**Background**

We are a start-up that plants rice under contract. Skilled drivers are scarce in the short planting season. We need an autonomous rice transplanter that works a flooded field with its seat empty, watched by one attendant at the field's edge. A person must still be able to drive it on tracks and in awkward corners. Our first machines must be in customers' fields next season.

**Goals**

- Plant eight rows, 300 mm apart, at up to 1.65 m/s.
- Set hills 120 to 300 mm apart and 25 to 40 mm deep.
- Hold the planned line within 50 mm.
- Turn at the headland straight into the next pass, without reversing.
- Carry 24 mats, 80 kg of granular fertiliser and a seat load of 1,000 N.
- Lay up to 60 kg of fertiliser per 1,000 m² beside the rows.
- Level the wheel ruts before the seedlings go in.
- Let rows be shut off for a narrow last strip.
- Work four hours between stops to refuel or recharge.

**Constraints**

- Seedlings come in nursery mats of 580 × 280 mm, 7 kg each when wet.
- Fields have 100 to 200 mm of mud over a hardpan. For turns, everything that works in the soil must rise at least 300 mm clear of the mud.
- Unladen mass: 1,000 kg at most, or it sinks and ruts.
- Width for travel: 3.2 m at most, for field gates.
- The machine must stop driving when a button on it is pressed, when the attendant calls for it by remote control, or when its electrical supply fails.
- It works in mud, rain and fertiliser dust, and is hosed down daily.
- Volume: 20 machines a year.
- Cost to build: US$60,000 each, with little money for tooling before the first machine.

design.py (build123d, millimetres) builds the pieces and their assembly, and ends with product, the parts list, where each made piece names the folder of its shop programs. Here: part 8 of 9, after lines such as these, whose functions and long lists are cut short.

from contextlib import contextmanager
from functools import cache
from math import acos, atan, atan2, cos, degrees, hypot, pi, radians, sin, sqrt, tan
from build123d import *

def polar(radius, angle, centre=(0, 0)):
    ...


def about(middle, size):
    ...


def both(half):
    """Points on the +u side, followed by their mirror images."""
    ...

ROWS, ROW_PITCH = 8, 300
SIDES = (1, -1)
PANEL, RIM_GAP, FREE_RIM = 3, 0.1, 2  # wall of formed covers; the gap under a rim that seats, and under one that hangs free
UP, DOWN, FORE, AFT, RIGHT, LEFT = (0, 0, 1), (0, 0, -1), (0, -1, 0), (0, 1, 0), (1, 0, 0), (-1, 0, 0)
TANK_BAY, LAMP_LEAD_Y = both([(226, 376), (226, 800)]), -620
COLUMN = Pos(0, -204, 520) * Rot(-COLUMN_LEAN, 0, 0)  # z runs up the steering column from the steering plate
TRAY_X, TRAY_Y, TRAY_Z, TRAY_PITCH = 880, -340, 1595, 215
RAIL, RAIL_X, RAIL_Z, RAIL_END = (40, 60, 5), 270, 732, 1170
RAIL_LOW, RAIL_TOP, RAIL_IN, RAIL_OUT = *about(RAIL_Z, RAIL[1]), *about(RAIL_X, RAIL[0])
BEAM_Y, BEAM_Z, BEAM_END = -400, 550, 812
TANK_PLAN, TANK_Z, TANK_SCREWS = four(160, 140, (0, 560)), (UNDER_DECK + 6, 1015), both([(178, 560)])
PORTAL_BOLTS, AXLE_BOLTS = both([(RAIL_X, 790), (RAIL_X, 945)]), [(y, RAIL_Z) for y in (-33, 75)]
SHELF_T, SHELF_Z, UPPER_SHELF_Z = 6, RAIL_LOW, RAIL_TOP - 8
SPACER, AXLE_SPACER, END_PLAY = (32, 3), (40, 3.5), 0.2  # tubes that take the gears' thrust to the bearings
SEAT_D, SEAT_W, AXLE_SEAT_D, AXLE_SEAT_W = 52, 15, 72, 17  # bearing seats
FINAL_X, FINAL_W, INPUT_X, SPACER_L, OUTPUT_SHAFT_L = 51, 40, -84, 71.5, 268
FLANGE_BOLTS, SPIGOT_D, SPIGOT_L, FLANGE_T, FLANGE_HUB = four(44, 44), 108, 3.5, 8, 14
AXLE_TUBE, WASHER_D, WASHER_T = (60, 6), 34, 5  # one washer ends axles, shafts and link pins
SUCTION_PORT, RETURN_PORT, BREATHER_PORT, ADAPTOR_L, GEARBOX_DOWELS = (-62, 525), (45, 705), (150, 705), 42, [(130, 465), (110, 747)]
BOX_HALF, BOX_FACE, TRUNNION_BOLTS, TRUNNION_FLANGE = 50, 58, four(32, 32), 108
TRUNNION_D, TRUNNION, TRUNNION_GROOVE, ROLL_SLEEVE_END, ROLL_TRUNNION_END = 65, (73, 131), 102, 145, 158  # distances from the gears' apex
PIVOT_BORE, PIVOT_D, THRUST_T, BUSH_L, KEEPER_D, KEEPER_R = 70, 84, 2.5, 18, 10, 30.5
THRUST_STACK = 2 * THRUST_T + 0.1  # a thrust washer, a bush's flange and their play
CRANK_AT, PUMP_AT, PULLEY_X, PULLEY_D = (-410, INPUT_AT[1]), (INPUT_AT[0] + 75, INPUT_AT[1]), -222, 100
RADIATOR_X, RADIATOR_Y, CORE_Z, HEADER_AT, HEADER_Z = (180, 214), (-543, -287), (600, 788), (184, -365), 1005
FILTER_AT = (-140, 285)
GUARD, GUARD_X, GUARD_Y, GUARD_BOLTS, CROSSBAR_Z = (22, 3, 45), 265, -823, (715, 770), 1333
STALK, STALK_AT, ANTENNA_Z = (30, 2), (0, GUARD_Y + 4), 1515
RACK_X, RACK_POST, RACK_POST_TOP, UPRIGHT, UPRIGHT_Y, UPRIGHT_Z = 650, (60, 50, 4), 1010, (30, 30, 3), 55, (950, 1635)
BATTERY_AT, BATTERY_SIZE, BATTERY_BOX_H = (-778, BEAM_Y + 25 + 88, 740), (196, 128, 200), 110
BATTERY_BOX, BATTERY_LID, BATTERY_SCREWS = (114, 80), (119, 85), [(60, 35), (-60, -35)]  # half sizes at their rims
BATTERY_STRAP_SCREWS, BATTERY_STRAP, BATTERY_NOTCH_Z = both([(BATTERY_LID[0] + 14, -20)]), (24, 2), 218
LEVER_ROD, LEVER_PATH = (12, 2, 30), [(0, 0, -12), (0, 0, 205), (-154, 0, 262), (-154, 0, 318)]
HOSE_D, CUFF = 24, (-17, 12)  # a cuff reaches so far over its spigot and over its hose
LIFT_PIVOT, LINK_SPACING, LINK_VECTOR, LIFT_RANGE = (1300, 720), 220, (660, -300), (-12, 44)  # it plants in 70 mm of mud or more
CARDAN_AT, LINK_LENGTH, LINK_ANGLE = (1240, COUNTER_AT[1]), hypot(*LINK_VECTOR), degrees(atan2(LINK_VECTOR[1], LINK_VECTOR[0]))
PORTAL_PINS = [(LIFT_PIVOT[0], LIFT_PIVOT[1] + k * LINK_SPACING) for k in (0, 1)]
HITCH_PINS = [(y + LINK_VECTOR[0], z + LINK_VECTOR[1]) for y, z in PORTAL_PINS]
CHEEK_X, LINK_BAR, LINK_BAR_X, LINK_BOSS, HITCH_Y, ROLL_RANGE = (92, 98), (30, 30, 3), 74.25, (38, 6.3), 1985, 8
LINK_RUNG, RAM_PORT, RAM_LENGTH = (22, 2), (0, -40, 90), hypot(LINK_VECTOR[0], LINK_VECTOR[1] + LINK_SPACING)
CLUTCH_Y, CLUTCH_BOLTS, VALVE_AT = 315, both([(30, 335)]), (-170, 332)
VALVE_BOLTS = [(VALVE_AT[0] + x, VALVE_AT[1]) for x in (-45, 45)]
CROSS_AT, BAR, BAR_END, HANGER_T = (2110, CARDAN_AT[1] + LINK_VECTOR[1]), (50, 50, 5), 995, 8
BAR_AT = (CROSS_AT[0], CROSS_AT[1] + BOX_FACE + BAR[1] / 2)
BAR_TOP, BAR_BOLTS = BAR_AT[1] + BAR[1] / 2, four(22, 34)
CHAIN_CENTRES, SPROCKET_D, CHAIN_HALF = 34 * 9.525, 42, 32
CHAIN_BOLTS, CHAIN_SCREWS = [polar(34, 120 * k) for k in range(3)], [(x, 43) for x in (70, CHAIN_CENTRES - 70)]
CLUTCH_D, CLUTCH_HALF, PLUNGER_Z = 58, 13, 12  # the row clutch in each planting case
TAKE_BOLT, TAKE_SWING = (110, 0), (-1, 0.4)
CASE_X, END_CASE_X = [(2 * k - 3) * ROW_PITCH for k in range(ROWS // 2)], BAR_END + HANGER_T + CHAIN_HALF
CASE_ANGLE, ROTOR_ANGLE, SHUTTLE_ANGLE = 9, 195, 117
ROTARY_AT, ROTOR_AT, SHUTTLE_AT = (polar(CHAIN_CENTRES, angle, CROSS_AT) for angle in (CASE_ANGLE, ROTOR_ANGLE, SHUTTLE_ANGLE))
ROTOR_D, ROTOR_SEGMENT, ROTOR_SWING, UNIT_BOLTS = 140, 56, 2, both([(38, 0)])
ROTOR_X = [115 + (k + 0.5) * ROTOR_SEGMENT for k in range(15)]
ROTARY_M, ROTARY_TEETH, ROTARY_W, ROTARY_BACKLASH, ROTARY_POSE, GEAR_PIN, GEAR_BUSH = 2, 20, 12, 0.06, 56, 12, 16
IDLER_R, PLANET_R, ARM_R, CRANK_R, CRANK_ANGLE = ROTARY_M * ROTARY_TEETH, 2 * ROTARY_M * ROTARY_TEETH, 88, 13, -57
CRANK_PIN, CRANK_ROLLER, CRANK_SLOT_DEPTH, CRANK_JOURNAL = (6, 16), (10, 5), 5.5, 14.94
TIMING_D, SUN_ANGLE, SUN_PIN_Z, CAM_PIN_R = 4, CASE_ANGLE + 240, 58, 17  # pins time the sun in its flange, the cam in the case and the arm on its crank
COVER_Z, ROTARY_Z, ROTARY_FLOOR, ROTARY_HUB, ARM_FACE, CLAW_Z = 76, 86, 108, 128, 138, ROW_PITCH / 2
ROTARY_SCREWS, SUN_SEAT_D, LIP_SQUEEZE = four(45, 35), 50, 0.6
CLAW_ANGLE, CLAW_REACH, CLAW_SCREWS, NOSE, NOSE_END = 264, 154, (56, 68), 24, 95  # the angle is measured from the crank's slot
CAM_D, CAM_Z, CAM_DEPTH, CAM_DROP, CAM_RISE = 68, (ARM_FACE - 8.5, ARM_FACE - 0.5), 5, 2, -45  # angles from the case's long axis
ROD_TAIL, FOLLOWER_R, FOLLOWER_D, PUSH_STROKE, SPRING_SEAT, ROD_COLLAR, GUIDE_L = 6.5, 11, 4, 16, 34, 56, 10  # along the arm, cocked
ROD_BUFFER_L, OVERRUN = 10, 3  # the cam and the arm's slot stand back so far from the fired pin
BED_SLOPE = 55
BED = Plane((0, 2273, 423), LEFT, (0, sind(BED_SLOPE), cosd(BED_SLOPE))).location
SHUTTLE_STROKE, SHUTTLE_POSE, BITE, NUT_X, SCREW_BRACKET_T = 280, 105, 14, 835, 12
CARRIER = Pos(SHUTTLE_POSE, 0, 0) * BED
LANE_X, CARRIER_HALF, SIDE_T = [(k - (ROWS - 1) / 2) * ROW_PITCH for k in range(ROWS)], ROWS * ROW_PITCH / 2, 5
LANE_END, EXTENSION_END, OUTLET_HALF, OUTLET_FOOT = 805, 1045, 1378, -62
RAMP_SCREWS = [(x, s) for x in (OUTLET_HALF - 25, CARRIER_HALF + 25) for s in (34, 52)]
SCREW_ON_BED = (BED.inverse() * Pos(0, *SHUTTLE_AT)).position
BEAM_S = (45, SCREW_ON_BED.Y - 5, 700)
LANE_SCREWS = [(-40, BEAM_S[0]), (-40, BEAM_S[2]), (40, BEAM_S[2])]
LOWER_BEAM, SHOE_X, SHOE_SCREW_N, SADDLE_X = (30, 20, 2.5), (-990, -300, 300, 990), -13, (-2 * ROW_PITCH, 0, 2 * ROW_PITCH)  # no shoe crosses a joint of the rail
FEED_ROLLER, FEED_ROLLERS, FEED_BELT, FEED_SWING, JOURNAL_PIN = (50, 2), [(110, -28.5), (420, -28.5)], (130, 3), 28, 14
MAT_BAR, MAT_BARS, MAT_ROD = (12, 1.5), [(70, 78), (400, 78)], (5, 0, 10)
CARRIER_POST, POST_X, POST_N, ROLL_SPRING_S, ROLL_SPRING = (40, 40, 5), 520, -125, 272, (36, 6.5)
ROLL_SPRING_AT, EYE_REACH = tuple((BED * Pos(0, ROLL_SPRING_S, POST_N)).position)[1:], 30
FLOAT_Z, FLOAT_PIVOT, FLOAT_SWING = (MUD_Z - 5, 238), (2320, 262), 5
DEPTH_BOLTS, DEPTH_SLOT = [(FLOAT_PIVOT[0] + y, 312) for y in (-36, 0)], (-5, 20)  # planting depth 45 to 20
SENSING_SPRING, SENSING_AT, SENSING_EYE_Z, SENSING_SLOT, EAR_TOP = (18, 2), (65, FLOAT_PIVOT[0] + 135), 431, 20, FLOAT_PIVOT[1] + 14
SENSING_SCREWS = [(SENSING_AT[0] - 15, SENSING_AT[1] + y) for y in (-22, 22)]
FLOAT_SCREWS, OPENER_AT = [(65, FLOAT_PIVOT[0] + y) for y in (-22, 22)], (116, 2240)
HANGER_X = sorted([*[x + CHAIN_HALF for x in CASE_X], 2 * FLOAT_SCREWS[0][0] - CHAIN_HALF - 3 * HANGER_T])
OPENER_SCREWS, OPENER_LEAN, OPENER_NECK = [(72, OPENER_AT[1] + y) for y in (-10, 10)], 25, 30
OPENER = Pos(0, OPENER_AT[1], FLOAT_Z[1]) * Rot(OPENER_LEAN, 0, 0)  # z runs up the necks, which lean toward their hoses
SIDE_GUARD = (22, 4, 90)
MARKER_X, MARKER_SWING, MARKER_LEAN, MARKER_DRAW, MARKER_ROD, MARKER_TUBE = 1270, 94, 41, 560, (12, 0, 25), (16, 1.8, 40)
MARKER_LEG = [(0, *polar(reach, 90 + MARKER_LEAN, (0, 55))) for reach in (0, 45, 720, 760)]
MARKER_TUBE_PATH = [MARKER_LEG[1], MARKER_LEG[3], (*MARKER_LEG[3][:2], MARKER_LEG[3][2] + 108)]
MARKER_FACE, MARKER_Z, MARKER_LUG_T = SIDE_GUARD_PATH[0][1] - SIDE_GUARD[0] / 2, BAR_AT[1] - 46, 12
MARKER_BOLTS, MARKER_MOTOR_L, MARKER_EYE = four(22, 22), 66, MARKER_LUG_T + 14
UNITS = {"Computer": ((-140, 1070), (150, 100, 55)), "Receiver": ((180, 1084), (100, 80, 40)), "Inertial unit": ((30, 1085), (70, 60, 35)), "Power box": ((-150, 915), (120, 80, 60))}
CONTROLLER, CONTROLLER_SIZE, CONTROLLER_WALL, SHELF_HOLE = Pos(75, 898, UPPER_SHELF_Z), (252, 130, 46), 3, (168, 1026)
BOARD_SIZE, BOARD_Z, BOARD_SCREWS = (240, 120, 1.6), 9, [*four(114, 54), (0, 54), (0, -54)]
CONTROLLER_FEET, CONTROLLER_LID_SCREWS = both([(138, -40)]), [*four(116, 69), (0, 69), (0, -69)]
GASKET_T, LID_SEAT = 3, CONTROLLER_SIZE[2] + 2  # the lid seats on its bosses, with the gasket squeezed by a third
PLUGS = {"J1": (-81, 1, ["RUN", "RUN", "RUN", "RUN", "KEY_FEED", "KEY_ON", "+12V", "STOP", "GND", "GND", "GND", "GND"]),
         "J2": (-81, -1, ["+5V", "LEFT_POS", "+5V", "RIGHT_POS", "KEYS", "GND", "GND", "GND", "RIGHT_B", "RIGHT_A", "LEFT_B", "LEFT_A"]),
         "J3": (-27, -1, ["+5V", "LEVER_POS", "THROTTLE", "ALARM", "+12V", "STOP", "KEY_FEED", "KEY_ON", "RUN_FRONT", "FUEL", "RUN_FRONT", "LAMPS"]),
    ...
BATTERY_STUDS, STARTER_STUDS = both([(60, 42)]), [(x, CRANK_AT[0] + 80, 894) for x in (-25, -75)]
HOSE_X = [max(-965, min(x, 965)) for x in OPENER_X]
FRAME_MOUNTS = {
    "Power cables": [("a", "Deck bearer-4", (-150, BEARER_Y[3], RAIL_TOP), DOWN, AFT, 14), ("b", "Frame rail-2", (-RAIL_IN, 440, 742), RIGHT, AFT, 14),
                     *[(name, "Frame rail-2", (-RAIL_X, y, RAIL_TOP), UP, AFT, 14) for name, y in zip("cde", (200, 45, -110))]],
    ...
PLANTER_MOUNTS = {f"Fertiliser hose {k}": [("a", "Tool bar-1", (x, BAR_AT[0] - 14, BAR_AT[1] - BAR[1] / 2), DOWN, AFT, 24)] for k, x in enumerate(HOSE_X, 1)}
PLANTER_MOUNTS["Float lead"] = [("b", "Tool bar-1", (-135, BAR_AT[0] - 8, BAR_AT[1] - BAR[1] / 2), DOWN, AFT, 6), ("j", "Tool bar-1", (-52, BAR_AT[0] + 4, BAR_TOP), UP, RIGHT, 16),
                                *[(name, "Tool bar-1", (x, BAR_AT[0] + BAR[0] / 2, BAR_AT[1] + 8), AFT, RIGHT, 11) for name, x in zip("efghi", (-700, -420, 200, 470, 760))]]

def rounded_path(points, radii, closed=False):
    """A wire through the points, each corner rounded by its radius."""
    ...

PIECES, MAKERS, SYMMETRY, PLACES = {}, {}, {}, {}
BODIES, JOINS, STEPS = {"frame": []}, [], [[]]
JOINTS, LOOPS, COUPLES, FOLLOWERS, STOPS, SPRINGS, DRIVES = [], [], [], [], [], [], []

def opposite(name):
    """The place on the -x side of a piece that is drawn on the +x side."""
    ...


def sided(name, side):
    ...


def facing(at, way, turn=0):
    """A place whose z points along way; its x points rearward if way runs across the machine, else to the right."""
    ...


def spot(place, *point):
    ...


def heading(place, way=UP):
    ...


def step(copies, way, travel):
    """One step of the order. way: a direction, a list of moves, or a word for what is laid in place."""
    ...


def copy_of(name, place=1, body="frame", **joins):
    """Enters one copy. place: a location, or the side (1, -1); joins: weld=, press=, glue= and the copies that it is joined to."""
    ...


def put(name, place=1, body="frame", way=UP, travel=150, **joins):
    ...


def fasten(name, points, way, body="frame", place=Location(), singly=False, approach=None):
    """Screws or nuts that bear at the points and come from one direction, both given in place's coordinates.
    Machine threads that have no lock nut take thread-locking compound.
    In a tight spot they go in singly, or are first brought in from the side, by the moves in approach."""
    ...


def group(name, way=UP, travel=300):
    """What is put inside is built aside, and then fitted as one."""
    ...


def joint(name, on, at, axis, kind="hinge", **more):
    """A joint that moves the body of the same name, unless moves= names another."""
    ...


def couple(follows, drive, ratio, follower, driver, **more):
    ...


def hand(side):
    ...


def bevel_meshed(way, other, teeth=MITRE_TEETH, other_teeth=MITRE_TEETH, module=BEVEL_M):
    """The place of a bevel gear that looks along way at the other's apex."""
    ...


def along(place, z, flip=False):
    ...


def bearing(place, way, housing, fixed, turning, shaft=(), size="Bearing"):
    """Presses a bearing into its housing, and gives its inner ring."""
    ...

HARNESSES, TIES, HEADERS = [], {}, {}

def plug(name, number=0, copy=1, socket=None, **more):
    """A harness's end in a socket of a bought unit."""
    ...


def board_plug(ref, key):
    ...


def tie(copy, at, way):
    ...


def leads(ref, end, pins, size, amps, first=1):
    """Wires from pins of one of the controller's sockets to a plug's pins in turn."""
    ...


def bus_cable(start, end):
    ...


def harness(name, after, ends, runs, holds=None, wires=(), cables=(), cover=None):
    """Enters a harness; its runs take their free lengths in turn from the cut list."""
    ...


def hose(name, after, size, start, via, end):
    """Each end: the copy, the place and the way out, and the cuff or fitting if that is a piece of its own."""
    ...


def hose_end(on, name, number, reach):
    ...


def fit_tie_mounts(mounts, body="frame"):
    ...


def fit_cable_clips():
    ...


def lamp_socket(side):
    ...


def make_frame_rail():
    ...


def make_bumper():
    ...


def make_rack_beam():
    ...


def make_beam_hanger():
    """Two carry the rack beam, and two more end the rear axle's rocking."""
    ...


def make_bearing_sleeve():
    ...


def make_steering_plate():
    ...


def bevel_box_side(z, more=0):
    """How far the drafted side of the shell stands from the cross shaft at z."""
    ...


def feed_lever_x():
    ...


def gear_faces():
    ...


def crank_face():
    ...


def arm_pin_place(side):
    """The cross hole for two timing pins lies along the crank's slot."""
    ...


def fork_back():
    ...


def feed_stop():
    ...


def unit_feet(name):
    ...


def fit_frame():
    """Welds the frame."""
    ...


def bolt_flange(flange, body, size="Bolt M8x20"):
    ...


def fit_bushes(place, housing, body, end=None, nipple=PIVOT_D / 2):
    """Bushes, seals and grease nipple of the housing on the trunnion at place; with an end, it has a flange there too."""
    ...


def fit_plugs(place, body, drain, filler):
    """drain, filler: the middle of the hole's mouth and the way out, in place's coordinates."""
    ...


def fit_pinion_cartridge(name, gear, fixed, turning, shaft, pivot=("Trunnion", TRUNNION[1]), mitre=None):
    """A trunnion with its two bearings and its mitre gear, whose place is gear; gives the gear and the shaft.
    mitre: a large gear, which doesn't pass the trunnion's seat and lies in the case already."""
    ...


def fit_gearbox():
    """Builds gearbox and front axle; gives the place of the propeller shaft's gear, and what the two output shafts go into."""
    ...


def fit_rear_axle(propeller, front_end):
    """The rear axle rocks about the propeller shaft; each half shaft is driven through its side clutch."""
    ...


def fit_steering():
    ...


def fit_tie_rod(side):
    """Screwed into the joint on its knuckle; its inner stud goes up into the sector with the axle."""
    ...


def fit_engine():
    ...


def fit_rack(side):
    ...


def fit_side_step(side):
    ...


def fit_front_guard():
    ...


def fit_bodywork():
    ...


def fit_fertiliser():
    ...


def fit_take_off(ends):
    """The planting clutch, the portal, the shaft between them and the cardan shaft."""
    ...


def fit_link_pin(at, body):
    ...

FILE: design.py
def fit_links():
    joint("lift", "frame", (0, *PORTAL_PINS[0]), RIGHT, range=list(LIFT_RANGE))
    joint("upper link", "frame", (0, *PORTAL_PINS[1]), RIGHT)
    joint("hitch", "lift", (0, *HITCH_PINS[0]), RIGHT)
    for body, pin in zip(("lift", "upper link"), PORTAL_PINS):
        place = Pos(0, *pin) * Rot(LINK_ANGLE, 0, 0)
        with group(body, AFT):
            rung = put("Link rung", place * facing((0, LINK_LENGTH / 2, 0), RIGHT), body)
            for s in SIDES:
                bar = put("Link bar", place * Pos(s * LINK_BAR_X, 0, 0), body, (s, 0, 0), weld=rung)
                for y in (0, LINK_LENGTH):
                    put("Link boss", place * facing((s * LINK_BAR_X, y, 0), RIGHT), body, (s, 0, 0), weld=bar)
    ram = facing((0, *PORTAL_PINS[0]), (0, LINK_VECTOR[0], LINK_VECTOR[1] + LINK_SPACING))
    joint("ram", "frame", ram.position, RIGHT)
    parts = [copy_of("Ram barrel", ram, "ram"), copy_of("Ram rod", ram, joint("ram rod", "ram", spot(ram, 0, 0, 380), heading(ram), "slide"))]
    step(parts, heading(ram), 700)
    put("Lift valve", travel=100)
    fasten("Bolt M6x16", [(*p, SHELF_Z + 8) for p in VALVE_BOLTS], UP)
    for pin in PORTAL_PINS:
        fit_link_pin(pin, "frame")
    LOOPS.extend({"between": [body, "hitch"], "at": [0, *HITCH_PINS[1]], "axis": RIGHT} for body in ("upper link", "ram rod"))
    STOPS.append({"joint": "lift", "at": LIFT_RANGE[0], "between": parts})
    DRIVES.append({"joint": "lift", "by": parts, "rated": 4200, "peak": 4900, "speed": 18, "brake": True})  # 120 bar on the ram's shortest lever


def fit_cardan(shaft):
    front, rear = (0, *CARDAN_AT), (0, CARDAN_AT[0] + LINK_VECTOR[0], CROSS_AT[1])
    tube = facing(front, (0, *LINK_VECTOR), 90)
    across = heading(tube, RIGHT)
    bodies = [joint("front cross", "take-off", front, RIGHT), joint("cardan", "front cross", front, across),
              joint("cardan slider", "cardan", spot(tube, 0, 0, 525), heading(tube), "slide"), joint("rear cross", "cardan slider", rear, across)]
    middle = [copy_of(name, at, body) for name, at, body in zip(("Cardan cross", "Cardan tube", "Cardan slider", "Cardan cross"), [tube] * 2 + [along(tube, LINK_LENGTH)] * 2, bodies)]
    yokes = [copy_of("Cardan yoke", facing(front, AFT), "take-off", press=shaft), copy_of("Cardan yoke", facing(rear, FORE), "planter input")]
    step(yokes + middle, AFT, 150)
    couple("planter input", "take-off", 1, yokes[1], middle[2])
    LOOPS.append({"between": ["rear cross", "planter input"], "at": list(rear), "axis": RIGHT})

def fit_chain_case(name, x, angle, turn, side, shaft_end):
    """Builds a chain case and bolts it to the plate on one side of it; gives the place of its output and the bearings of that shaft.
    A planting case has a row clutch; the long shafts of the two end cases slide through their bearings."""
    place, far, plants = facing((x, *CROSS_AT), RIGHT, angle), polar(CHAIN_CENTRES, angle, CROSS_AT), x in CASE_X
    near, output, rings = Pos(x, 0, 0) * shaft_end, facing((x, *far), RIGHT, turn), []
    joint(name, "planter", output.position, RIGHT)
    with group(f"{name} case", [[450 * v for v in heading(place, RIGHT)]] if plants else [(-70 * side, 0, 0), [450 * v for v in heading(place, RIGHT)]]):
        halves = [put("Chain case half", along(place, 0, True), "planter")]
        sprockets = [put("Sprocket", output, name, RIGHT), put("Row clutch" if plants else "Sprocket", near, "cross shaft", RIGHT)]
        chain = put("Chain", place, "planter", "wound")
        halves.append(put("Chain case half", place, "planter", RIGHT))
        for half, flip, way in zip(halves, (True, False), (LEFT, RIGHT)):
            fasten("Screw M5x16", [(u, -v, 7) for u, v in CHAIN_SCREWS], UP, "planter", along(place, 0, flip))
            bearing(along(along(near, 0, flip), CHAIN_HALF - SEAT_W), way, half, "planter", "cross shaft", size="Slip bearing")
            rings.append(bearing(along(along(output, 0, flip), CHAIN_HALF - SEAT_W), way, half, "planter", name, size="Bearing" if plants else "Slip bearing"))
    for p in CHAIN_BOLTS:
        round_guard = [(0, 45 if spot(place, *p, 0)[1] > CROSS_AT[0] else -45, 0), (0, 0, -300)]
        fasten("Bolt M6x16", [(*p, side * (CHAIN_HALF + HANGER_T))], (0, 0, side), "planter", place, approach=round_guard)
    fasten("Grease nipple", [(-43, 0, s * PLUNGER_Z) for s in SIDES[plants:]], LEFT, "planter", place)
    if plants:
        fasten("Row plunger", [(-CLUTCH_D / 2 - 22, 0, PLUNGER_Z)], LEFT, "planter", place)
        fasten("Bolt M8x20", [(*TAKE_BOLT, CHAIN_HALF + HANGER_T)], UP, "planter", place)
    COUPLES.append({"follows": name, "drive": "cross shaft", "between": sprockets, "belt": chain})
    return output, rings


def fit_planting_arm(name, cam, place, side, crank):
    """place: the arm's own, with x along its claw. The rod is held cocked while the arm goes on."""
    out, forward = (side, 0, 0), heading(place, RIGHT)
    line = place * facing((0, 0, CLAW_Z), RIGHT)
    rod = joint(f"{name} rod", name, spot(line, 0, 0, NOSE_END - 5), forward, "slide", range=[0, PUSH_STROKE])
    with group(name, out, 40):
        arm = put(f"{hand(side).title()} planting arm", place, name, press=crank)
        spring = put("Push rod spring", along(line, SPRING_SEAT), name, forward, 70)
        stem = put("Push rod", line, rod, forward, 100)
        buffer = put("Rod buffer", along(line, NOSE_END - GUIDE_L - PUSH_STROKE - ROD_BUFFER_L), rod, forward, 100, press=stem)
        guide = put("Rod guide", along(line, NOSE_END), name, forward, 80)
        pin = put("Follower pin", place * Pos(FOLLOWER_R, 0, CAM_Z[1] - CAM_DEPTH + 0.5), rod, (-side, 0, 0), 30, press=stem)
        put("Push fork", along(line, fork_back()) * Rot(0, 0, 90 + 90 * side), rod, forward, 20, weld=stem)
        put("Claw", place * Pos(0, -side * (NOSE / 2 + 1.5) - 1.5, 0), name, heading(place, (0, -side, 0)), 30)
        fasten("Screw M4x8", [(x, -side * (NOSE / 2 + 3), CLAW_Z) for x in CLAW_SCREWS], (0, -side, 0), name, place)
    for flip in (False, True):
        hole = along(along(place * arm_pin_place(side), NOSE / 2, flip), END_PLAY)
        put("Timing pin", hole, name, [[20 * v for v in heading(hole)], (side * 30, 0, 0), (0, 400, 0)], press=[arm, crank])
    FOLLOWERS.append({"joint": rod, "between": [pin, cam], "toward": 1})
    STOPS.append({"joint": rod, "at": PUSH_STROKE, "between": [buffer, guide]})
    SPRINGS.append({"copy": spring, "from": [name, list(spot(line, 0, 0, SPRING_SEAT))], "to": [rod, list(spot(line, 0, 0, ROD_COLLAR))]})


def fit_rotary_unit(body, x, side, shaft):
    row, out, inward = f"row {round((x + side * CLAW_Z) / ROW_PITCH + (ROWS + 1) / 2)}", (side, 0, 0), (-side, 0, 0)

    def at(radius, angle):
        """A place on the case's long axis, whose x points at an angle from rearward toward up."""
        return facing((x, *polar(radius, ROTARY_POSE, ROTARY_AT)), out, side * angle)

    with group(f"{row} sun", out, 150):
        cover = put("Rotary cover", at(0, ROTARY_POSE), body)
        pins = {(name, s): copy_of(f"{name} pin", along(at(s * radius, 0), COVER_Z), body, press=cover) for name, radius in (("Idler", IDLER_R), ("Planet", PLANET_R)) for s in SIDES}
        step(list(pins.values()), out, 30)
        sun = put("Sun gear", at(0, SUN_ANGLE), "planter", out)
        seal = put("V-ring", along(at(0, 0), COVER_Z), "planter", inward)
        flange = put("Sun flange", at(0, SUN_ANGLE), "planter", inward, press=[sun, seal])
        put("Timing pin", at(0, SUN_ANGLE) * facing((SUN_SEAT_D / 2 + 0.3, 0, SUN_PIN_Z), LEFT), "planter", heading(at(0, SUN_ANGLE), RIGHT), 20, press=[flange, sun])
    fasten("Bolt M6x16", [(*p, CHAIN_HALF + 8) for p in CHAIN_BOLTS], UP, "planter", at(0, CASE_ANGLE), singly=True)
    arms = []
    for s, end in zip(SIDES, "ab"):
        u, v = polar(s * (PLANET_R - ARM_R), ROTARY_POSE, polar(CRANK_R, CRANK_ANGLE))
        slot = degrees(atan2(v, u))
        places = [at(s * IDLER_R, 2 * ROTARY_POSE - CRANK_ANGLE + 180 / ROTARY_TEETH), at(s * PLANET_R, CRANK_ANGLE), at(s * ARM_R, slot)]
        idler, planet, arm = (joint(f"{row} {part} {end}", body, spot(place, 0, 0, z), RIGHT) for part, place, z in zip(("idler", "planet", "arm"), places, (*[sum(gear_faces()) / 2] * 2, ROTARY_HUB)))
        gears = []
        for name, place, wheel in zip(("Idler gear", "Planet gear"), places, (idler, planet)):
            gears.append(put(name, place, wheel, out, 60))
            put("Gear bush", place, wheel, out, 60, press=gears[-1])
        put("Idler collar", along(places[0], gear_faces()[1] + 0.1), body, out, 60, press=pins["Idler", s])
        pin = places[1] * Pos(CRANK_R, 0, crank_face() + CRANK_SLOT_DEPTH - 0.25 - CRANK_PIN[1])
        put("Dowel", pin, planet, out, 30, press=gears[1])
        put("Crank roller", places[1] * Pos(CRANK_R, 0, crank_face() + 0.25), planet, out, 30)
        couple(idler, body, 1, gears[0], sun)
        couple(planet, idler, -1, gears[1], gears[0])
        LOOPS.append({"between": [arm, planet], "at": list(spot(pin, 0, 0, 14)), "axis": RIGHT, "type": "slot", "along": heading(places[2], RIGHT)})
        arms.append((arm, s, slot))
    with group(f"{row} case", out, 100):
        case = put("Rotary case", at(0, ROTARY_POSE), body, press=shaft)
        cams = [put(f"{hand(side).title()} cam sleeve", at(s * ARM_R, ROTARY_POSE + 90 - 90 * s), body, out, 60, press=case) for s in SIDES]
        step([copy_of("Timing pin", at(s * ARM_R, ROTARY_POSE + 90 - 90 * s) * Pos(0, side * CAM_PIN_R, CAM_Z[0] - 6), body, press=[case, cam]) for s, cam in zip(SIDES, cams)], out, 20)
        step([copy_of("Arm bush", at(s * ARM_R, 0), body, press=cam) for s, cam in zip(SIDES, cams)], out, 40)
        step([copy_of("Arm V-ring", along(at(s * ARM_R, 0), ARM_FACE), body, press=cam) for s, cam in zip(SIDES, cams)], out, 40)
        cranks = [put("Arm crank", at(s * ARM_R, slot), arm, inward, 100) for arm, s, slot in arms]
    fasten("Screw M5x16", [(*p, ROTARY_Z + 8) for p in ROTARY_SCREWS], UP, body, at(0, ROTARY_POSE), singly=True)
    for (arm, s, slot), cam, crank in zip(arms, cams, cranks):
        fit_planting_arm(arm, cam, at(s * ARM_R, slot + CLAW_ANGLE), side, crank)


def fit_planter_frame():
    bar = put("Tool bar", 1, "planter")
    hangers = [put("Case hanger", Pos(x, 0, 0), "planter", RIGHT, 2000, weld=bar) for x in HANGER_X]
    for s in SIDES:
        rail = put("Outlet rail", BED * Pos(-s * CARRIER_HALF / 2, 0, 0), "planter", heading(BED), weld=hangers[2:] if s > 0 else [*hangers[:2], "Outlet rail-1"])
        put("Outlet rail end", BED * sided("Outlet rail end", -s), "planter", (s, 0, 0), weld=rail)
        end = put(f"{hand(s).title()} end plate", Pos(s * (BAR_END + HANGER_T / 2) - HANGER_T / 2, 0, 0), "planter", FORE, 450, weld=bar)
        for name, plate in zip(("Inner", "Middle", "Outer"), hangers[2:] if s > 0 else [hangers[1], hangers[0], end]):
            put(f"{name} shaft guard", facing((0, *CROSS_AT), (s, 0, 0)), "planter", (s, 0, 0), 1000, weld=plate)
        put("Marker lug", s, "planter", FORE, weld=put("Side guard", s, "planter", (s, 0, 0), weld=bar))
        put("Carrier post", Pos(s * POST_X, 0, 0) * BED, "planter", weld=bar)
        place = Pos(s * POST_X, 0, 0) * BED
        put("Slide block", place, "planter", heading(BED, AFT))
        for x in SIDES:
            fasten("Tapping screw 16", [(24 * x, BEAM_S[2] - 5, POST_N)], (x, 0, 0), "planter", place)
    put("Screw bracket", facing((POST_X + 20, *SHUTTLE_AT), RIGHT, -BED_SLOPE), "planter", RIGHT, weld="Carrier post-1")


def fit_flange_bearing(seat, shaft, body, bolt="Bolt M8x20"):
    rings = [copy_of("Flange bearing outer ring", seat, "planter"), copy_of("Flange bearing inner ring", shaft, body)]
    step(rings, heading(seat), 60)
    fasten(bolt, [(*p, 9) for p in UNIT_BOLTS], UP, "planter", seat)
    return rings[1]


def fit_planting_drive():
    apex = (0, *CROSS_AT)
    box, pinion = facing(apex, RIGHT, 180), facing(apex, AFT)
    gear = bevel_meshed(LEFT, pinion)
    axis = along(gear, 0, True)
    joint("planter input", "planter", spot(pinion, 0, 0, -TRUNNION[1]), AFT)
    joint("cross shaft", "planter", apex, RIGHT)
    with group("feed box", DOWN):
        put("Feed box", box, "planter")
        fit_plugs(box, "planter", ((0, bevel_box_side(0), 0), AFT), ((-bevel_box_side(0), 0, 0), LEFT))
        driver, shaft = fit_pinion_cartridge("planter input", pinion, "planter", "planter input", "Planter input shaft", ("Roll trunnion", ROLL_TRUNNION_END))
        couple("cross shaft", "planter input", 1, put("Sliding mitre gear", gear, "cross shaft", RIGHT), driver)
        put("Long spacer", along(axis, SPIGOT_L - BOX_HALF + 0.1), "cross shaft", LEFT)
        for s in SIDES:
            with group(f"{hand(s)} feed box cover", (s, 0, 0), 100):
                cover = put("Feed box cover", facing((s * BOX_HALF, *CROSS_AT), (s, 0, 0), 90 * s), "planter")
                bearing(along(along(axis, 0, s < 0), BOX_HALF - SPIGOT_L), (-s, 0, 0), cover, "planter", "cross shaft", size="Slip bearing")
            bolt_flange(cover, "planter")
    put("Bar clamp", Pos(0, BAR_AT[0], BAR_TOP), "planter")
    fasten("Bolt M8x70", [(x, BAR_AT[0] + y, BAR_TOP + 8) for x, y in BAR_BOLTS], UP, "planter")
    for k, x in enumerate(CASE_X, 1):
        place, far = fit_chain_case(f"rotary {k}", x, CASE_ANGLE, ROTARY_POSE, 1, axis)
        spindle = put("Output shaft", along(place, -OUTPUT_SHAFT_L / 2), f"rotary {k}", RIGHT, 200, press=far)
        for s in SIDES:
            fit_rotary_unit(f"rotary {k}", x, s, spindle)
    screw_end = POST_X + 20 + SCREW_BRACKET_T
    inner = fit_flange_bearing(facing((screw_end, *SHUTTLE_AT), RIGHT, -BED_SLOPE), facing((screw_end + 3, *SHUTTLE_AT), RIGHT), "shuttle screw")
    parts = [copy_of("Shuttle nut", CARRIER * Pos(-NUT_X, SCREW_ON_BED.Y, SCREW_ON_BED.Z), "shuttle"), copy_of("Shuttle screw", facing((0, *SHUTTLE_AT), RIGHT), "shuttle screw", press=inner)]
    step(parts, RIGHT, 100)
    fit_chain_case("shuttle screw", END_CASE_X, SHUTTLE_ANGLE, 0, -1, axis)
    couple("shuttle", "shuttle screw", -2 * BITE / 360, *parts, unit=True)  # one stroke; the nut turns back by itself at each stop
    place, _ = fit_chain_case("levelling rotor", -END_CASE_X, ROTOR_ANGLE, 0, 1, axis)
    put("Cross shaft", axis, "cross shaft", LEFT, 2200)
    for s in SIDES:
        end = along(along(axis, 0, s < 0), END_CASE_X + CHAIN_HALF + END_PLAY)
        put("Axle washer", end, "cross shaft", (s, 0, 0), 20)
        fasten("Bolt M10x20", [(0, 0, WASHER_T)], UP, "cross shaft", end)
    seat = facing((BAR_END, *ROTOR_AT), LEFT)
    far = fit_flange_bearing(seat, along(seat, 3), "levelling rotor", "Bolt M8x25")
    fasten("Nut M8", [(*p, -HANGER_T) for p in UNIT_BOLTS], DOWN, "planter", seat)
    cages = [put("Rotor segment", facing((s * x, *ROTOR_AT), (s, 0, 0)), "levelling rotor", FORE) for s in SIDES for x in ROTOR_X]
    put("Rotor shaft", along(place, -CHAIN_HALF), "levelling rotor", LEFT, 2200, press=far, glue=cages)
    return shaft


def fit_floats():
    for k, x in enumerate(sorted([0, *CASE_X]), 1):
        s, place = 1 if x else -1, Pos(x, 0, 0)
        ear = Pos(x + FLOAT_SCREWS[0][0], FLOAT_PIVOT[0], 0) * Rot(0, 0, 90 - 90 * s)
        pivot = spot(ear, CHAIN_HALF + 2 * HANGER_T + 0.15 - FLOAT_SCREWS[0][0], 0, FLOAT_PIVOT[1])
        body = joint(f"float {k}", "planter", pivot, RIGHT, range=[-FLOAT_SWING, FLOAT_SWING], holds_by="load")  # drawn level, as it rides on the mud; lifted, it hangs nose down
        stay = put("Float stay" if x else "Sensing stay", Pos(HANGER_X[k - 1] + HANGER_T, 0, 0), "planter", DOWN)
        fasten("Bolt M8x20", [(HANGER_X[k - 1] + 2 * HANGER_T, *p) for p in DEPTH_BOLTS], RIGHT, "planter")
        with group(body, DOWN, 100):
            hull, screws = put("Float", place, body), FLOAT_SCREWS + both(OPENER_SCREWS)
            step([copy_of("Rivet nut", place * Pos(*p, FLOAT_Z[1]), body, stake=hull) for p in screws + SENSING_SCREWS], UP, 30)
            put("Float ear", ear, body)
            carried = put("Opener", place * OPENER, body, heading(OPENER)) if x else put("Float sensor", 1, body, travel=100)
            fasten("Screw M5x16", [(*p, FLOAT_Z[1] + 4) for p in screws if x or p not in OPENER_SCREWS], UP, body, place)
            if x:
                step([copy_of("Hose cuff", place * OPENER * Pos(u, 0, OPENER_NECK), body, clamp=carried) for u in about(0, 2 * OPENER_AT[0])], heading(OPENER), 40)
        fasten("Shoulder screw", [pivot], (-s, 0, 0), body)
        fasten("Lock nut", [Vector(pivot) + Vector(4 * s, 0, 0)], (s, 0, 0), body)
        STOPS.extend({"joint": body, "at": at, "between": [hull, stay]} for at in (-FLOAT_SWING, FLOAT_SWING))
        if not x:
            fit_sensing_spring(body, HANGER_X[k - 1] + HANGER_T)


def fit_sensing_spring(body, face):
    upper = facing((face, SENSING_AT[1], SENSING_EYE_Z), LEFT, 90)
    put("Float ear", Pos(SENSING_SCREWS[0][0], SENSING_AT[1], 0) * Rot(0, 0, 180), body, UP, 30)
    fasten("Screw M5x16", [(*p, FLOAT_Z[1] + 4) for p in SENSING_SCREWS], UP, body)
    put("Eye bolt", upper, "planter", LEFT, 55)
    fasten("Nut M8", [(0, 0, -HANGER_T)], DOWN, "planter", upper, approach=[[50 * v for v in heading(upper, DOWN)]])
    spring = put("Sensing spring", Pos(*SENSING_AT, EAR_TOP), "planter", AFT)
    SPRINGS.append({"copy": spring, "from": ["planter", [*SENSING_AT, SENSING_EYE_Z - 20]], "to": [body, [*SENSING_AT, EAR_TOP]]})


def fit_carrier():
    ends = [-SHUTTLE_STROKE / 2 - SHUTTLE_POSE, SHUTTLE_STROKE / 2 - SHUTTLE_POSE]
    body, out = joint("shuttle", "planter", spot(CARRIER, SHOE_X[1], BEAM_S[0], -29), RIGHT, "slide", range=ends), heading(BED)
    STOPS.extend({"joint": body, "at": at, "between": ["Shuttle nut-1", "Shuttle screw-1"]} for at in ends)
    with group("carrier", RIGHT, 2800):
        first = put("Carrier side", CARRIER, body)
        beams = [put(name, CARRIER * Pos(0, s, 0), body, RIGHT, weld=first) for name, s in (("Lower beam", 0), ("Shuttle beam", 0), ("Carrier beam", BEAM_S[2]))]
        sides = [first, put("Carrier side", CARRIER * opposite("Carrier side"), body, RIGHT, weld=beams)]
        step([copy_of("Carrier shoe", CARRIER * Pos(x, 0, 0), body) for x in SHOE_X], heading(BED, DOWN), 40)
        fasten("Tapping screw 16", [(x, BEAM_S[0] + 20, SHOE_SCREW_N) for x in SHOE_X], AFT, body, CARRIER)
        step([copy_of("Roller saddle", CARRIER * Pos(x, 0, 0), body) for x in SADDLE_X], heading(BED, DOWN), 60)
        fasten("Tapping screw 25", [(x, BEAM_S[1], -54) for x in SADDLE_X], DOWN, body, CARRIER)
        rollers, journals = [], {}
        for name, centre in zip(("mat feed", "idle roller"), FEED_ROLLERS):
            axis = CARRIER * facing((0, *centre), LEFT)
            rollers.append(put("Feed roller", axis, joint(name, body, spot(axis, 0, 0, CARRIER_HALF), LEFT), out))
            for s in SIDES:
                journals[name, s] = put("Roller journal", along(along(axis, 0, s < 0), CARRIER_HALF), name, (s, 0, 0), press=rollers[-1])
                pin = axis * facing((0, -25, s * (CARRIER_HALF - JOURNAL_PIN)), AFT)
                put("Journal pin", pin, name, heading(pin), 60, press=journals[name, s])
        for x in LANE_X:
            place = CARRIER * Pos(x, 0, 0)
            belt = put("Feed belt", place, body, "wound")
            put("Lane", place, body, out)
            put("Lane extension", place, body, out)
            fasten("Tapping screw 16", [(*p, z) for p, z in zip(LANE_SCREWS, (0, 6, 6))], UP, body, place)
        COUPLES.append({"follows": "idle roller", "drive": "mat feed", "between": rollers[::-1], "belt": belt})
        bars = [put("Mat bar", CARRIER * facing((0, *centre), LEFT), body, RIGHT, 2500, press=sides) for centre in MAT_BARS]
        step([copy_of("Mat rod", CARRIER * Pos(x + u, 0, 0), body, weld=bars) for x in LANE_X for u in (-70, 70)], heading(BED, AFT), 1000)
    link = CARRIER * Pos(-NUT_X, 0, 0)
    put("Shuttle link", link, body, heading(BED, DOWN), 200)
    for name, z in (("Screw M5x16", SCREW_ON_BED.Z + 25), ("Tapping screw 16", -25)):
        fasten(name, [(x, BEAM_S[1] - 21, z) for x in (-8, 8)], FORE, body, link, approach=[(0, -110, -90), (0, -300, 0)])
    for s, plate in zip((-1, 1), sides):
        place = CARRIER * Pos(0, *FEED_ROLLERS[0]) * sided("Feed lever", -s)
        lever = joint(f"{hand(s)} feed lever", body, spot(place, feed_lever_x()[0], 0, 0), LEFT, range=[0, FEED_SWING])
        parts = [copy_of("Feed lever", place, lever), copy_of("Freewheel hub", place, "mat feed", press=journals["mat feed", s])]
        step(parts, [(s * 22, 0, 0), tuple(150 * v for v in heading(BED, AFT))], 0)
        pin = put("Journal pin", CARRIER * facing((-s * CARRIER_HALF, *feed_stop()), (-s, 0, 0)), body, (s, 0, 0), 60, press=plate)
        ramp = put("Feed ramp", BED * sided("Feed ramp", -s), "planter", heading(BED, FORE))
        fasten("Tapping screw 16", [(-s * x, y, OUTLET_FOOT - 5) for x, y in RAMP_SCREWS[:2]], DOWN, "planter", BED, approach=[(0, 25, -40), (0, 0, -200)])
        FOLLOWERS.append({"joint": lever, "between": [parts[0], ramp, pin], "toward": -1})
    # Each lever turns the roller one way through its freewheel, 14 mm of belt a stroke; only their backstops are listed
    next(j for j in JOINTS if j["name"] == "mat feed")["holds_by"] = parts


def fit_marker(side):
    seat = facing((side * MARKER_X, MARKER_FACE, MARKER_Z), FORE, 90 - 90 * side)
    arm = Pos(spot(seat, 0, 0, MARKER_EYE))
    body = joint(f"{hand(side)} marker", "planter", arm.position, (0, side, 0), range=[0, MARKER_SWING])
    motor = [copy_of("Marker motor", seat, "planter"), copy_of("Marker motor shaft", seat, body)]
    step(motor, [(0, 45, 0), (0, 0, -150)], 0)
    fasten("Bolt M6x30", [(*p, MARKER_LUG_T) for p in MARKER_BOLTS], UP, "planter", seat)
    rod = put("Marker arm", arm, body, [(0, 0, 35), (side * 200, 0, 0)])
    fasten("Bolt M6x16", [(0, 0, MARKER_EYE + MARKER_ROD[0] / 2 + 16)], UP, body, seat)
    DRIVES.append({"joint": body, "by": motor, "rated": 15, "peak": 30, "speed": 24, "brake": True})
    leg = (0, *polar(1, 90 + MARKER_LEAN))
    mouth, tip = arm * facing(MARKER_LEG[1], leg, 90 - 90 * side), arm * Pos(MARKER_TUBE_PATH[-1])
    slide, wheel = f"{body} slide", f"{body} wheel"
    with group(slide, leg, 720):
        tube = put("Marker tube", arm, slide)
        put("Marker clamp", along(mouth, -16), slide, heading(mouth, DOWN), 30, weld=tube)
        put("Shaft collar", along(tip, -47.3), slide, clamp=tube)
        put("Marker wheel", along(tip, -13), wheel)
        put("Shaft collar", along(tip, -12.7), slide, clamp=tube)
    screw = fasten("Bolt M6x16", [(MARKER_ROD[0] / 2 + 16, 0, -8)], RIGHT, slide, mouth)[0]
    joint(slide, body, mouth.position, leg, "slide", range=[0, MARKER_DRAW], holds_by=[screw, rod], comes_out=True, after={body: MARKER_SWING})
    joint(wheel, slide, spot(tip, 0, 0, -25), UP)


def fit_planter():
    joint("planter roll", "hitch", (0, CROSS_AT[0] - TRUNNION_GROOVE, CROSS_AT[1]), AFT, range=[-ROLL_RANGE, ROLL_RANGE], moves="planter")
    with group("planter", AFT, 1200):
        fit_planter_frame()
        fit_tie_mounts(PLANTER_MOUNTS, "planter")
        JOINS.append([fit_planting_drive(), "Cardan yoke-2", "press"])  # pushed on and locked by the yoke's own pin, so that the planter comes off
        sleeve = facing((0, *CROSS_AT), FORE)
        with group("hitch", FORE, 130):
            plate = put("Hitch plate", 1, "hitch")
            housing = put("Roll sleeve", sleeve, "hitch", AFT, weld=plate)
            cheeks = {s: put("Hitch cheek", s, "hitch", (s, 0, 0), weld=plate) for s in SIDES}
            fit_bushes(sleeve, housing, "hitch", ROLL_SLEEVE_END)
        put("Thrust washer", along(sleeve, ROLL_SLEEVE_END + THRUST_STACK - THRUST_T), "planter", FORE, 50)
        put("Circlip", along(sleeve, ROLL_SLEEVE_END + THRUST_STACK), "planter", FORE, 50, snap="Roll trunnion-1")
        for s in SIDES:
            eyes = [facing((s * x, *ROLL_SPRING_AT), (way * s, 0, 0)) for x, way in ((CHEEK_X[1], 1), (POST_X - 20, -1))]
            for eye, body, grip in zip(eyes, ("hitch", "planter"), (CHEEK_X[1] - CHEEK_X[0], CARRIER_POST[0])):
                put("Eye bolt", eye, body, heading(eye), 60)
                fasten("Nut M8", [(0, 0, -grip)], DOWN, body, eye, approach=[[(56 - grip) * v for v in heading(eye, DOWN)]])
            spring = put("Roll spring", along(eyes[0], EYE_REACH), "hitch", FORE)
            SPRINGS.append({"copy": spring, "from": ["hitch", list(spot(eyes[0], 0, 0, EYE_REACH))], "to": ["planter", list(spot(eyes[1], 0, 0, EYE_REACH))]})
            STOPS.append({"joint": "planter roll", "at": -s * ROLL_RANGE, "between": ["Tool bar-1", cheeks[s]]})
            fit_marker(s)
        fit_floats()
        fit_carrier()
    for pin in HITCH_PINS:
        fit_link_pin(pin, "hitch")


def fit_electrics():
    for name in UNITS:
        put(name, travel=100)
        fasten("Screw M5x16", [(*p, UPPER_SHELF_Z + 4) for p in unit_feet(name)], UP)
    put("Controller case", CONTROLLER, travel=100)
    fasten("Screw M5x16", [(*p, 4) for p in CONTROLLER_FEET], UP, place=CONTROLLER)
    with group("board", UP, 100):
        board = put("Controller board", along(CONTROLLER, BOARD_Z))
        for ref, (x, edge, nets) in PLUGS.items():
            place = CONTROLLER * Pos(x, edge * CONTROLLER_SIZE[1] / 2, BOARD_Z + BOARD_SIZE[2]) * Rot(0, 0, 90 - 90 * edge)
            HEADERS[ref] = put(f"Header {len(nets)}", place, travel=20, solder=board, glue="Controller case-1")
    fasten("Board screw", [(*p, BOARD_Z + BOARD_SIZE[2]) for p in BOARD_SCREWS], UP, place=CONTROLLER)
    with group("controller lid", UP, 60):
        put("Controller gasket", CONTROLLER, way=DOWN, travel=20, glue=put("Controller lid", CONTROLLER))
    fasten("Tapping screw 16", [(*p, LID_SEAT + PANEL) for p in CONTROLLER_LID_SCREWS], UP, place=CONTROLLER)
    place = Pos(BATTERY_AT)
    put("Battery box", place, way=LEFT, travel=400)
    fasten("Screw M5x16", [(*p, 0) for p in BATTERY_SCREWS], UP, place=place, approach=[(0, 0, BATTERY_BOX_H), (-400, 0, 0)])
    put("Battery", place, way=[(0, 0, BATTERY_BOX_H + 2), (-400, 0, 0)])
    put("Battery cover", place, way=[(0, 0, 101), (0, 60, 0), (0, 0, 17), (-400, 0, 0)], rests="Battery-1")
    put("Battery strap", place, way=[(0, 0, 30), (0, 130, 0)])
    fasten("Screw M5x16", [(*p, 2 - PANEL) for p in BATTERY_STRAP_SCREWS], UP, place=place)


def lay_power_cables():
    ends = {"in": plug("Power box", 0, keyed="grey housing"), "out": plug("Power box", 1, keyed="yellow housing"), "servo": plug("Steering servo")}
    for sign, battery, starter in zip(("plus", "minus"), BATTERY_STUDS, STARTER_STUDS):
        ends[f"battery {sign}"] = {"on": "Battery-1", "by": "ring M6", "at": spot(Pos(BATTERY_AT), *battery, BATTERY_SIZE[2] + 4), "out": AFT, "row": UP}
        ends[f"starter {sign}"] = {"on": "Engine-1", "by": "ring M8", "at": starter, "out": AFT, "row": UP}
    runs = [["in", "a"], ["out", "a", "b", (-236, 360, 746), "c", "d", "e", (-245, -205, 776), "f"], ["f", (-95, -235, 740), (-120, -215, 665), (-100, -165, 655), "servo"],
            ["f", (-50, -225, 815), "starter plus"], ["f", (-90, -225, 825), "starter minus"],
            ["f", "g", (-395, -232, 733), (-590, -202, 684), (-745, -188, 718), "split", "battery plus"], ["split", "battery minus"]]
    wires = []
    for k, (net, sign, colour) in enumerate((("BATTERY", "plus", "red"), ("GND", "minus", "black")), 1):
        wires += [[net, f"battery {sign}.1", f"starter {sign}.1", f"25 mm2 {colour}", 48], [net, f"starter {sign}.1", f"in.{k}", f"16 mm2 {colour}", 48],
                  [net.replace("BATTERY", "SERVO"), f"out.{k}", f"servo.{k}", f"10 mm2 {colour}", 36]]
    harness("Power cables", "Battery-1", ends, runs, {"split": {"at": (BATTERY_AT[0], -168, 838), "along": UP}}, wires, cover="braid")

def lay_main_loom():
    ends = {ref: board_plug(ref, f"key {key}") for ref, key in zip(("J2", "J3", "J4", "J5"), "ABCD")} | {
        "speed": plug("Actuator"), "brake": plug("Actuator", copy=2), "clutch": plug("Planting clutch"), "valve": plug("Lift valve"), "engine": plug("Engine"),
        "pedal": plug("Brake", keyed="grey housing"), "cut-off": plug("HST", keyed="black housing"),
        "stop": plug("Stop button", keyed="A-coded"), "keys": plug("Keypad", keyed="B-coded"), "key": plug("Key switch", keyed="T-coded"),
        "lever": plug("Lever base"), "bus in": plug("Steering servo", 1, keyed="sockets"), "bus out": plug("Steering servo", 2, keyed="pins"),
        "encoder": plug("Steering encoder"), "fan": plug("Front radiator"), "monitor": plug("Monitor"),
        "green": plug("Green dial", keyed="D-coded")}
    holds = {"column": tie("Lower column-1", spot(COLUMN, 0, -25, 340), heading(COLUMN)), "lamps": {"at": (0, LAMP_LEAD_Y, 880), "along": UP}}
    runs = [["J2", "a"], ["J3", "a"], ["J4", "a"], ["J5", "a", "b", "c", "d", "e", "f", (225, -580, 748), "k", (20, LAMP_LEAD_Y + 10, 790), "lamps"],
            ["c", "speed"], ["b", (215, 410, 680), (160, 325, 632), "clutch"], ["b", "g", "h", (-130, 450, 748), "valve"], ["h", (-150, 475, 715), (-280, 465, 680), "brake"],
            ["e", (140, -225, 725), "engine"], ["e", "i", (50, -235, 762), (5, -185, 795), "column"],
            ["column", spot(COLUMN, -50, -70, 440), spot(COLUMN, -112, -105, 510), "lever"], ["column", spot(COLUMN, 65, -65, 450), spot(COLUMN, 85, -110, 560), "stop"],
            ["i", "j", (-50, -258, 705), (-66, -225, 672), "bus in"], ["j", (-70, -262, 715), (-92, -228, 680), "bus out"],
            ["e", (236, -290, 718), (252, -355, 680), "m", (275, -360, 545), (275, -400, 505), (255, -445, 530), "n", (70, -468, 558), (8, -490, 525), "encoder"], ["n", (70, -440, 556), (-60, -440, 556), "o", "right"], ["m", "left"],
            ["column", spot(COLUMN, 10, -75, 440), spot(COLUMN, 13, -120, 560), "keys"], ["column", spot(COLUMN, -30, -85, 440), spot(COLUMN, -60, -115, 560), "key"],
            ["h", (-150, 420, 735), (-222, 400, 690), "p", "pedal"], ["p", "cut-off"],
            ["column", spot(COLUMN, -45, -100, 440), spot(COLUMN, -115, -150, 550), "green"],
            ["column", spot(COLUMN, 40, -72, 450), spot(COLUMN, 42, -62, 540), spot(COLUMN, 28, -5, 670), spot(COLUMN, 26, -22, 770), spot(COLUMN, 24, -90, 828), spot(COLUMN, 38, -150, 830), "monitor"],
            ["f", (236, -560, 715), (225, -630, 675), "fan"]]
    taps = (("+12V", "J3.5", "orange"), ("STOP", "J3.6", "green"), ("ALARM", "engine.4", "blue"), ("GND", "engine.8", "black"))
    wires = [*leads("J5", "speed", [10, 9], 1, 3), *leads("J5", "speed", [3, 4, 11], 0.5, 0.01, 3), *leads("J5", "brake", [8, 7], 1, 3), *leads("J5", "brake", [5, 6, 12], 0.5, 0.01, 3),
             *leads("J4", "clutch", [11, 10], 1, 3), *leads("J4", "valve", [7, 9, 8], 1, 2), *leads("J3", "engine", [9, 10], 1, 1), *leads("J3", "engine", [3, 4], 0.5, 0.01, 3),
             *leads("J3", "stop", [5, 6], 0.75, 0.2), *leads("J3", "key", [7, 8], 0.75, 1), ["START", "key.3", "engine.5", "0.75 mm2 brown", 1], *leads("J2", "keys", [5, 6], 0.5, 0.01),
             *leads("J4", "pedal", [12], 1, 1.5), *leads("J5", "pedal", [1], 0.5, 0.01, 2), ["PEDAL", "pedal.2", "cut-off.1", "1 mm2 yellow", 1.5], *leads("J5", "cut-off", [2], 1, 1.5, 2),
             *leads("J3", "lever", [1, 2], 0.5, 0.01), *leads("J4", "lever", [6], 0.5, 0.01, 3), *leads("J3", "left lamp", [11, 12], 1, 3),
             ["FAN", "engine.6", "fan.1", "1.5 mm2 red", 7], ["GND", "engine.7", "fan.2", "1.5 mm2 black", 7],
             *[[net, source, f"monitor.{k}", f"0.5 mm2 {colour}", 0.2] for k, (net, source, colour) in enumerate(taps, 1)],
             *[["KEYS", a, b, "0.5 mm2 yellow", 0.01] for a, b in (("keys.1", "green.1"), ("green.3", "lever.4"))], ["GND", "keys.2", "green.2", "0.5 mm2 black", 0.01],
             ["RUN_FRONT", "left lamp.1", "right lamp.1", "1 mm2 red", 1.5], ["LAMPS", "left lamp.2", "right lamp.2", "1 mm2 blue", 1.5]]
    for k, s in enumerate(SIDES, 1):
        side = hand(s)
        ends |= {f"{side} lamp": plug(f"{side.title()} reflector", socket=lamp_socket(s)), f"{side} rack": plug("Rack motor", copy=k)}
        holds |= {f"{side} {name}": tie(f"Rack upright-{2 * k}", (s * (RACK_X - 24), TRAY_Y - UPRIGHT_Y + 19, z), UP) for name, z in (("low", 1120), ("high", 1290))}
        runs += [["lamps", f"{side} lamp"], [side, (s * 610, BEAM_Y + s * 30, 595), f"{side} foot", f"{side} post", (s * 625, -368, 940), f"{side} low", f"{side} high", f"{side} rack"]]
        wires += leads("J2", f"{side} rack", [14 - 2 * k, 13 - 2 * k], 1, 5) + leads("J2", f"{side} rack", [2 * k - 1, 2 * k, 6 + k], 0.5, 0.01, 3)
    harness("Main loom", "Battery strap-1", ends, runs, holds, wires, [bus_cable("J4", "bus in"), bus_cable("bus out", "encoder")], "braid")


def lay_grip_lead():
    """From the lever's drum up its hollow stem to both switches."""
    base, grip = PLACES["Speed lever"][0], PLACES["Lever grip"][0]
    ends = {"drum": {"on": "Lever drum-1", "by": "lead", "at": spot(base, *LEVER_PATH[0]), "out": heading(base), "row": RIGHT, "pitch": 1.5}}
    for k, (name, place) in enumerate(zip(("finger", "thumb"), PLACES["Grip switch"]), 1):
        ends[name] = {"on": f"Grip switch-{k}", "by": "solder", "at": spot(place, 0, 0, -8), "out": heading(place, DOWN), "row": heading(place, RIGHT), "pitch": 3}
    stem = rounded_path(LEVER_PATH, [LEVER_ROD[2]] * len(LEVER_PATH))
    runs = [["drum", *[spot(base, *stem.position_at(k / 24)) for k in range(2, 25)], "finger"], ["finger", spot(grip, 0, 2, 45), "thumb"]]
    wires = [[net, f"{a}.{k}", f"{b}.{k}", f"AWG28 {colour}", 0.01] for a, b in (("drum", "finger"), ("finger", "thumb")) for k, (net, colour) in enumerate((("KEYS", "yellow"), ("GND", "black")), 1)]
    harness("Grip lead", "Lever grip-1", ends, runs, wires=wires)


def lay_rear_harnesses():
    harness("Controller feed", "Battery strap-1", {"J1": board_plug("J1", "key A, at the rear"), "box": plug("Power box", 2)}, [["J1", (-25, 1045, 825), (-65, 1010, 890), (-110, 945, 900), "box"]],
            wires=leads("J1", "box", range(1, 13), 1, 5), cover="braid")
    chain = [board_plug("J6", "six ways"), plug("Receiver", keyed="sockets"), plug("Receiver", 1, keyed="pins"), plug("Inertial unit", keyed="sockets"), plug("Inertial unit", 1, keyed="pins"), plug("Computer")]
    for k, arch in enumerate([[(75, 1040, 825), (150, 1050, 915)], [(100, 1082, 895)], [(-43, 1085, 905)]]):
        harness(f"Bus link {k + 1}", "Battery strap-1", {"a": chain[2 * k], "b": chain[2 * k + 1]}, [["a", *arch, "b"]], cables=[bus_cable("a", "b")])
    link = PLACES["Link bar"][1]
    holds = {name: tie("Link bar-2", spot(link, -18, y, 0), heading(link, AFT)) for name, y in (("c", 140), ("d", 575))}
    run = ["computer", (-215, 1125, 975), "a", (-200, 1300, 880), (-125, 1350, 720), "c", "d", (-130, 1960, 410), "b", (-100, 2230, 365), "sensor"]
    ends = {"computer": plug("Computer", 1, keyed="labelled CAN 2"), "sensor": plug("Float sensor")}
    over = [(x + HANGER_T / 2, MARKER_FACE + 16, BAR_TOP + 20) for x in HANGER_X]
    runs = [run, ["b", (-170, 2175, 410), over[1], "f", "e", over[0], (-BAR_END, *over[0][1:]), "right"], ["b", (-145, 2168, 400), (-130, 2135, 456), "j", over[2], "g", over[3], "h", "i", over[4], "left"]]
    holds["j"] = TIES["Float lead"]["j"] | {"after": "Bar clamp-1"}
    for k, s in enumerate(SIDES, 1):
        holds[hand(s)] = tie(f"Side guard-{k}", (s * 1065, MARKER_FACE + SIDE_GUARD[0] + 6, BAR_AT[1]), RIGHT)
        for number, (port, contacts) in enumerate((("in", "sockets"), ("out", "pins"))):
            ends[f"{hand(s)} {port}"] = plug("Marker motor", number, k, keyed=contacts)
            runs.append([hand(s), f"{hand(s)} {port}"])
    harness("Float lead", "@planter", ends, runs, holds, cables=[bus_cable(*pair) for pair in (("computer", "right in"), ("right out", "left in"), ("left out", "sensor"))])
    runs = [["J7", (150, 1032, 825), (225, 1030, 950), "a", "b", (255, 1280, 950), (320, 1298, 958), "c", "d", (850, 1280, 992), (893, 1232, 1045), "meters"],
            ["J7", (122, 1025, 825), (150, 910, 930), "e", "f", "g", (-620, 950, 972), (-780, 1015, 975), "blower"]]
    harness("Fertiliser harness", "Duct saddle-1", {"J7": board_plug("J7", "grey housing"), "meters": plug("Meter motor"), "blower": plug("Blower")}, runs,
            wires=leads("J7", "blower", [1, 4], 1, 5) + leads("J7", "meters", [2, 3], 1, 5), cover="braid")
    ends = {"J8": board_plug("J8", "black housing"), "left": plug("Side clutch", keyed="short lead"), "right": plug("Side clutch", copy=2, keyed="long lead")}
    runs = [["J8", (*SHELF_HOLE, UPPER_SHELF_Z), "a", (70, 1060, 715), "left"], ["a", "b", (-110, 1065, 710), "right"]]
    harness("Side clutch harness", "Battery strap-1", ends, runs, wires=leads("J8", "left", [1, 4], 1, 3) + leads("J8", "right", [2, 3], 1, 3), cover="braid")


def lay_aerial_lead():
    """From the receiver along the left rail, up the front guard and through the stalk."""
    holds = {name: tie("Front guard-1", (GUARD_X, GUARD_Y - 14, z), UP) for name, z in zip("hij", (810, 1020, 1240))} | {"k": tie("Guard crossbar-1", (160, GUARD_Y - 20, CROSSBAR_Z - 12), RIGHT)}
    run = ["receiver", "a", (299, 790, 764), "b", "c", "d", (314, 0, 750), "e", "f", "g", (295, -760, 692), (275, -830, 685), "h", "i", "j", "k", (45, -825, 1270), (*STALK_AT, 1315), (*STALK_AT, 1400), "antenna"]
    harness("Aerial lead", "@front guard", {"receiver": plug("Receiver", 2), "antenna": plug("Antenna")}, [run], holds, cables=[{"kind": "coax RG58", "d": 5, "from": "receiver", "to": "antenna", "amps": 0.05}])


def lay_hoses():
    """Oil flows from the gearbox through the filter to the pump in the HST, on through the steering booster and the lift valve,
    and back through the HST's case and the cooler"""
    booster, ram, (x, y), oil = [("Booster-1", spot(COLUMN, 55, v, 122), RIGHT) for v in (14, -14)], PLACES["Ram barrel"][0], VALVE_AT, ("hydraulic hose DN6, 225 bar, with crimped fittings", 12)
    suction, port_z, cooler = ("NBR suction hose DN12, with crimped fittings", 19), SHELF_Z - 26, [("Radiator-1", (sum(RADIATOR_X) / 2, RADIATOR_Y[1], z), AFT) for z in (610, 680)]
    hose("Sump hose", "Lift valve-1", suction, hose_end("Gearbox case-1", "Hose adaptor", 1, ADAPTOR_L), [(-70, 380, 535), (-120, 440, 620)],
         ("Oil filter-1", (FILTER_AT[0], FILTER_AT[1] + 25, port_z), AFT))
    hose("Filter hose", "Lift valve-1", suction, ("Oil filter-1", (FILTER_AT[0] - 10, FILTER_AT[1] - 25, port_z), FORE), [], ("HST-1", (FILTER_AT[0] - 10, 166, port_z), AFT))
    hose("Drain hose", "Lift valve-1", oil, ("HST-1", (-180, 36, 672), FORE), [(-150, -70, 625), (0, -105, 600), (140, -150, 600)], cooler[0])
    hose("Cooler hose", "Lift valve-1", oil, cooler[1], [(185, -120, 705), (200, -20, 712)], hose_end("Gearbox case-1", "Hose union", 1, ADAPTOR_L))
    hose("Pump hose", "Lift valve-1", oil, ("HST-1", (-160, 36, 700), FORE), [(-120, -70, 690), (0, -95, 685), (115, -110, 655)], booster[0])
    hose("Booster hose", "Lift valve-1", oil, booster[1], [(185, -100, 660), "a", (150, 420, 672), (0, 455, 675), (x + 50, 440, 705)], ("Lift valve-1", (x + 20, y + 30, 720), AFT))
    hose("Return hose", "Lift valve-1", oil, ("Lift valve-1", (x - 20, y - 30, 716), FORE), [], ("HST-1", (x - 20, 166, 716), AFT))
    hose("Ram hose", "Lift valve-1", oil, ("Lift valve-1", (x - 20, y + 30, 720), AFT), ["a", (-130, 880, 722), (-110, 975, 722), "b", (-25, RAIL_END + 10, 750), spot(ram, 0, -110, 10)],
         ("Ram barrel-1", spot(ram, *RAM_PORT), heading(ram, FORE)))
    hose("Fuel hose", "Lift valve-1", ("NBR fuel hose, with crimped fittings", 8), ("Filler cap-1", (32, 650, TANK_Z[1] + 10), RIGHT), [(170, 650, 1022), (205, 640, 790), "a", "b"], ("Engine-1", (95, CRANK_AT[0] + 80, 680), AFT))
    for k, x in enumerate(HOSE_X, 1):
        hose(f"Fertiliser hose {k}", "Duct saddle-1", ("PVC spiral hose", HOSE_D), hose_end(f"Meter body-{k}", "Hose cuff", ROWS + k, CUFF[1]), [(x, 1940, 470), "a"],
             hose_end(f"Opener-{(k + 1) // 2}", "Hose cuff", k, CUFF[1]))


def fit_machine():
    fit_frame()
    fit_tie_mounts(FRAME_MOUNTS)
    fit_cable_clips()
    fit_steering()
    with group("front axle", [[32 * v for v in heading(COLUMN, DOWN)], (0, 0, -400)]):
        propeller, ends = fit_gearbox()
        for s in SIDES:
            fit_tie_rod(s)
    for s in SIDES:
        fasten("Bolt M10x65", [(s * (RAIL_OUT + 10), *p) for p in AXLE_BOLTS], (s, 0, 0), approach=[(s * 36, 0, 0)])
        fasten("Nut M10", [(s * RAIL_IN, *p) for p in AXLE_BOLTS], (-s, 0, 0))
    with group("rear axle", AFT, 1200):
        fit_rear_axle(propeller, ends["propeller shaft"])
    fit_take_off(ends["take-off"])
    fit_engine()
    fit_links()
    fit_electrics()
    fit_bodywork()
    fit_planter()
    fit_fertiliser()
    fit_front_guard()
    for s in SIDES:
        fit_side_step(s)
    for s in SIDES:
        fit_rack(s)
    lay_power_cables()
    lay_main_loom()
    lay_grip_lead()
    lay_rear_harnesses()
    lay_aerial_lead()
    lay_hoses()


if __name__ == "__main__":
    fit_machine()
    assembly = Compound(children=[
        *[at * make_bumper() for at in PLACES["Bumper"]],  # Bumper
        *[at * make_frame_rail() for at in PLACES["Frame rail"]],  # Frame rail
        *[at * make_beam_hanger() for at in PLACES["Beam hanger"]],  # Beam hanger
        *[at * make_rack_beam() for at in PLACES["Rack beam"]],  # Rack beam
        *[at * make_steering_plate() for at in PLACES["Steering plate"]],  # Steering plate
        *[at * make_bearing_sleeve() for at in PLACES["Bearing sleeve"]],  # Bearing sleeve
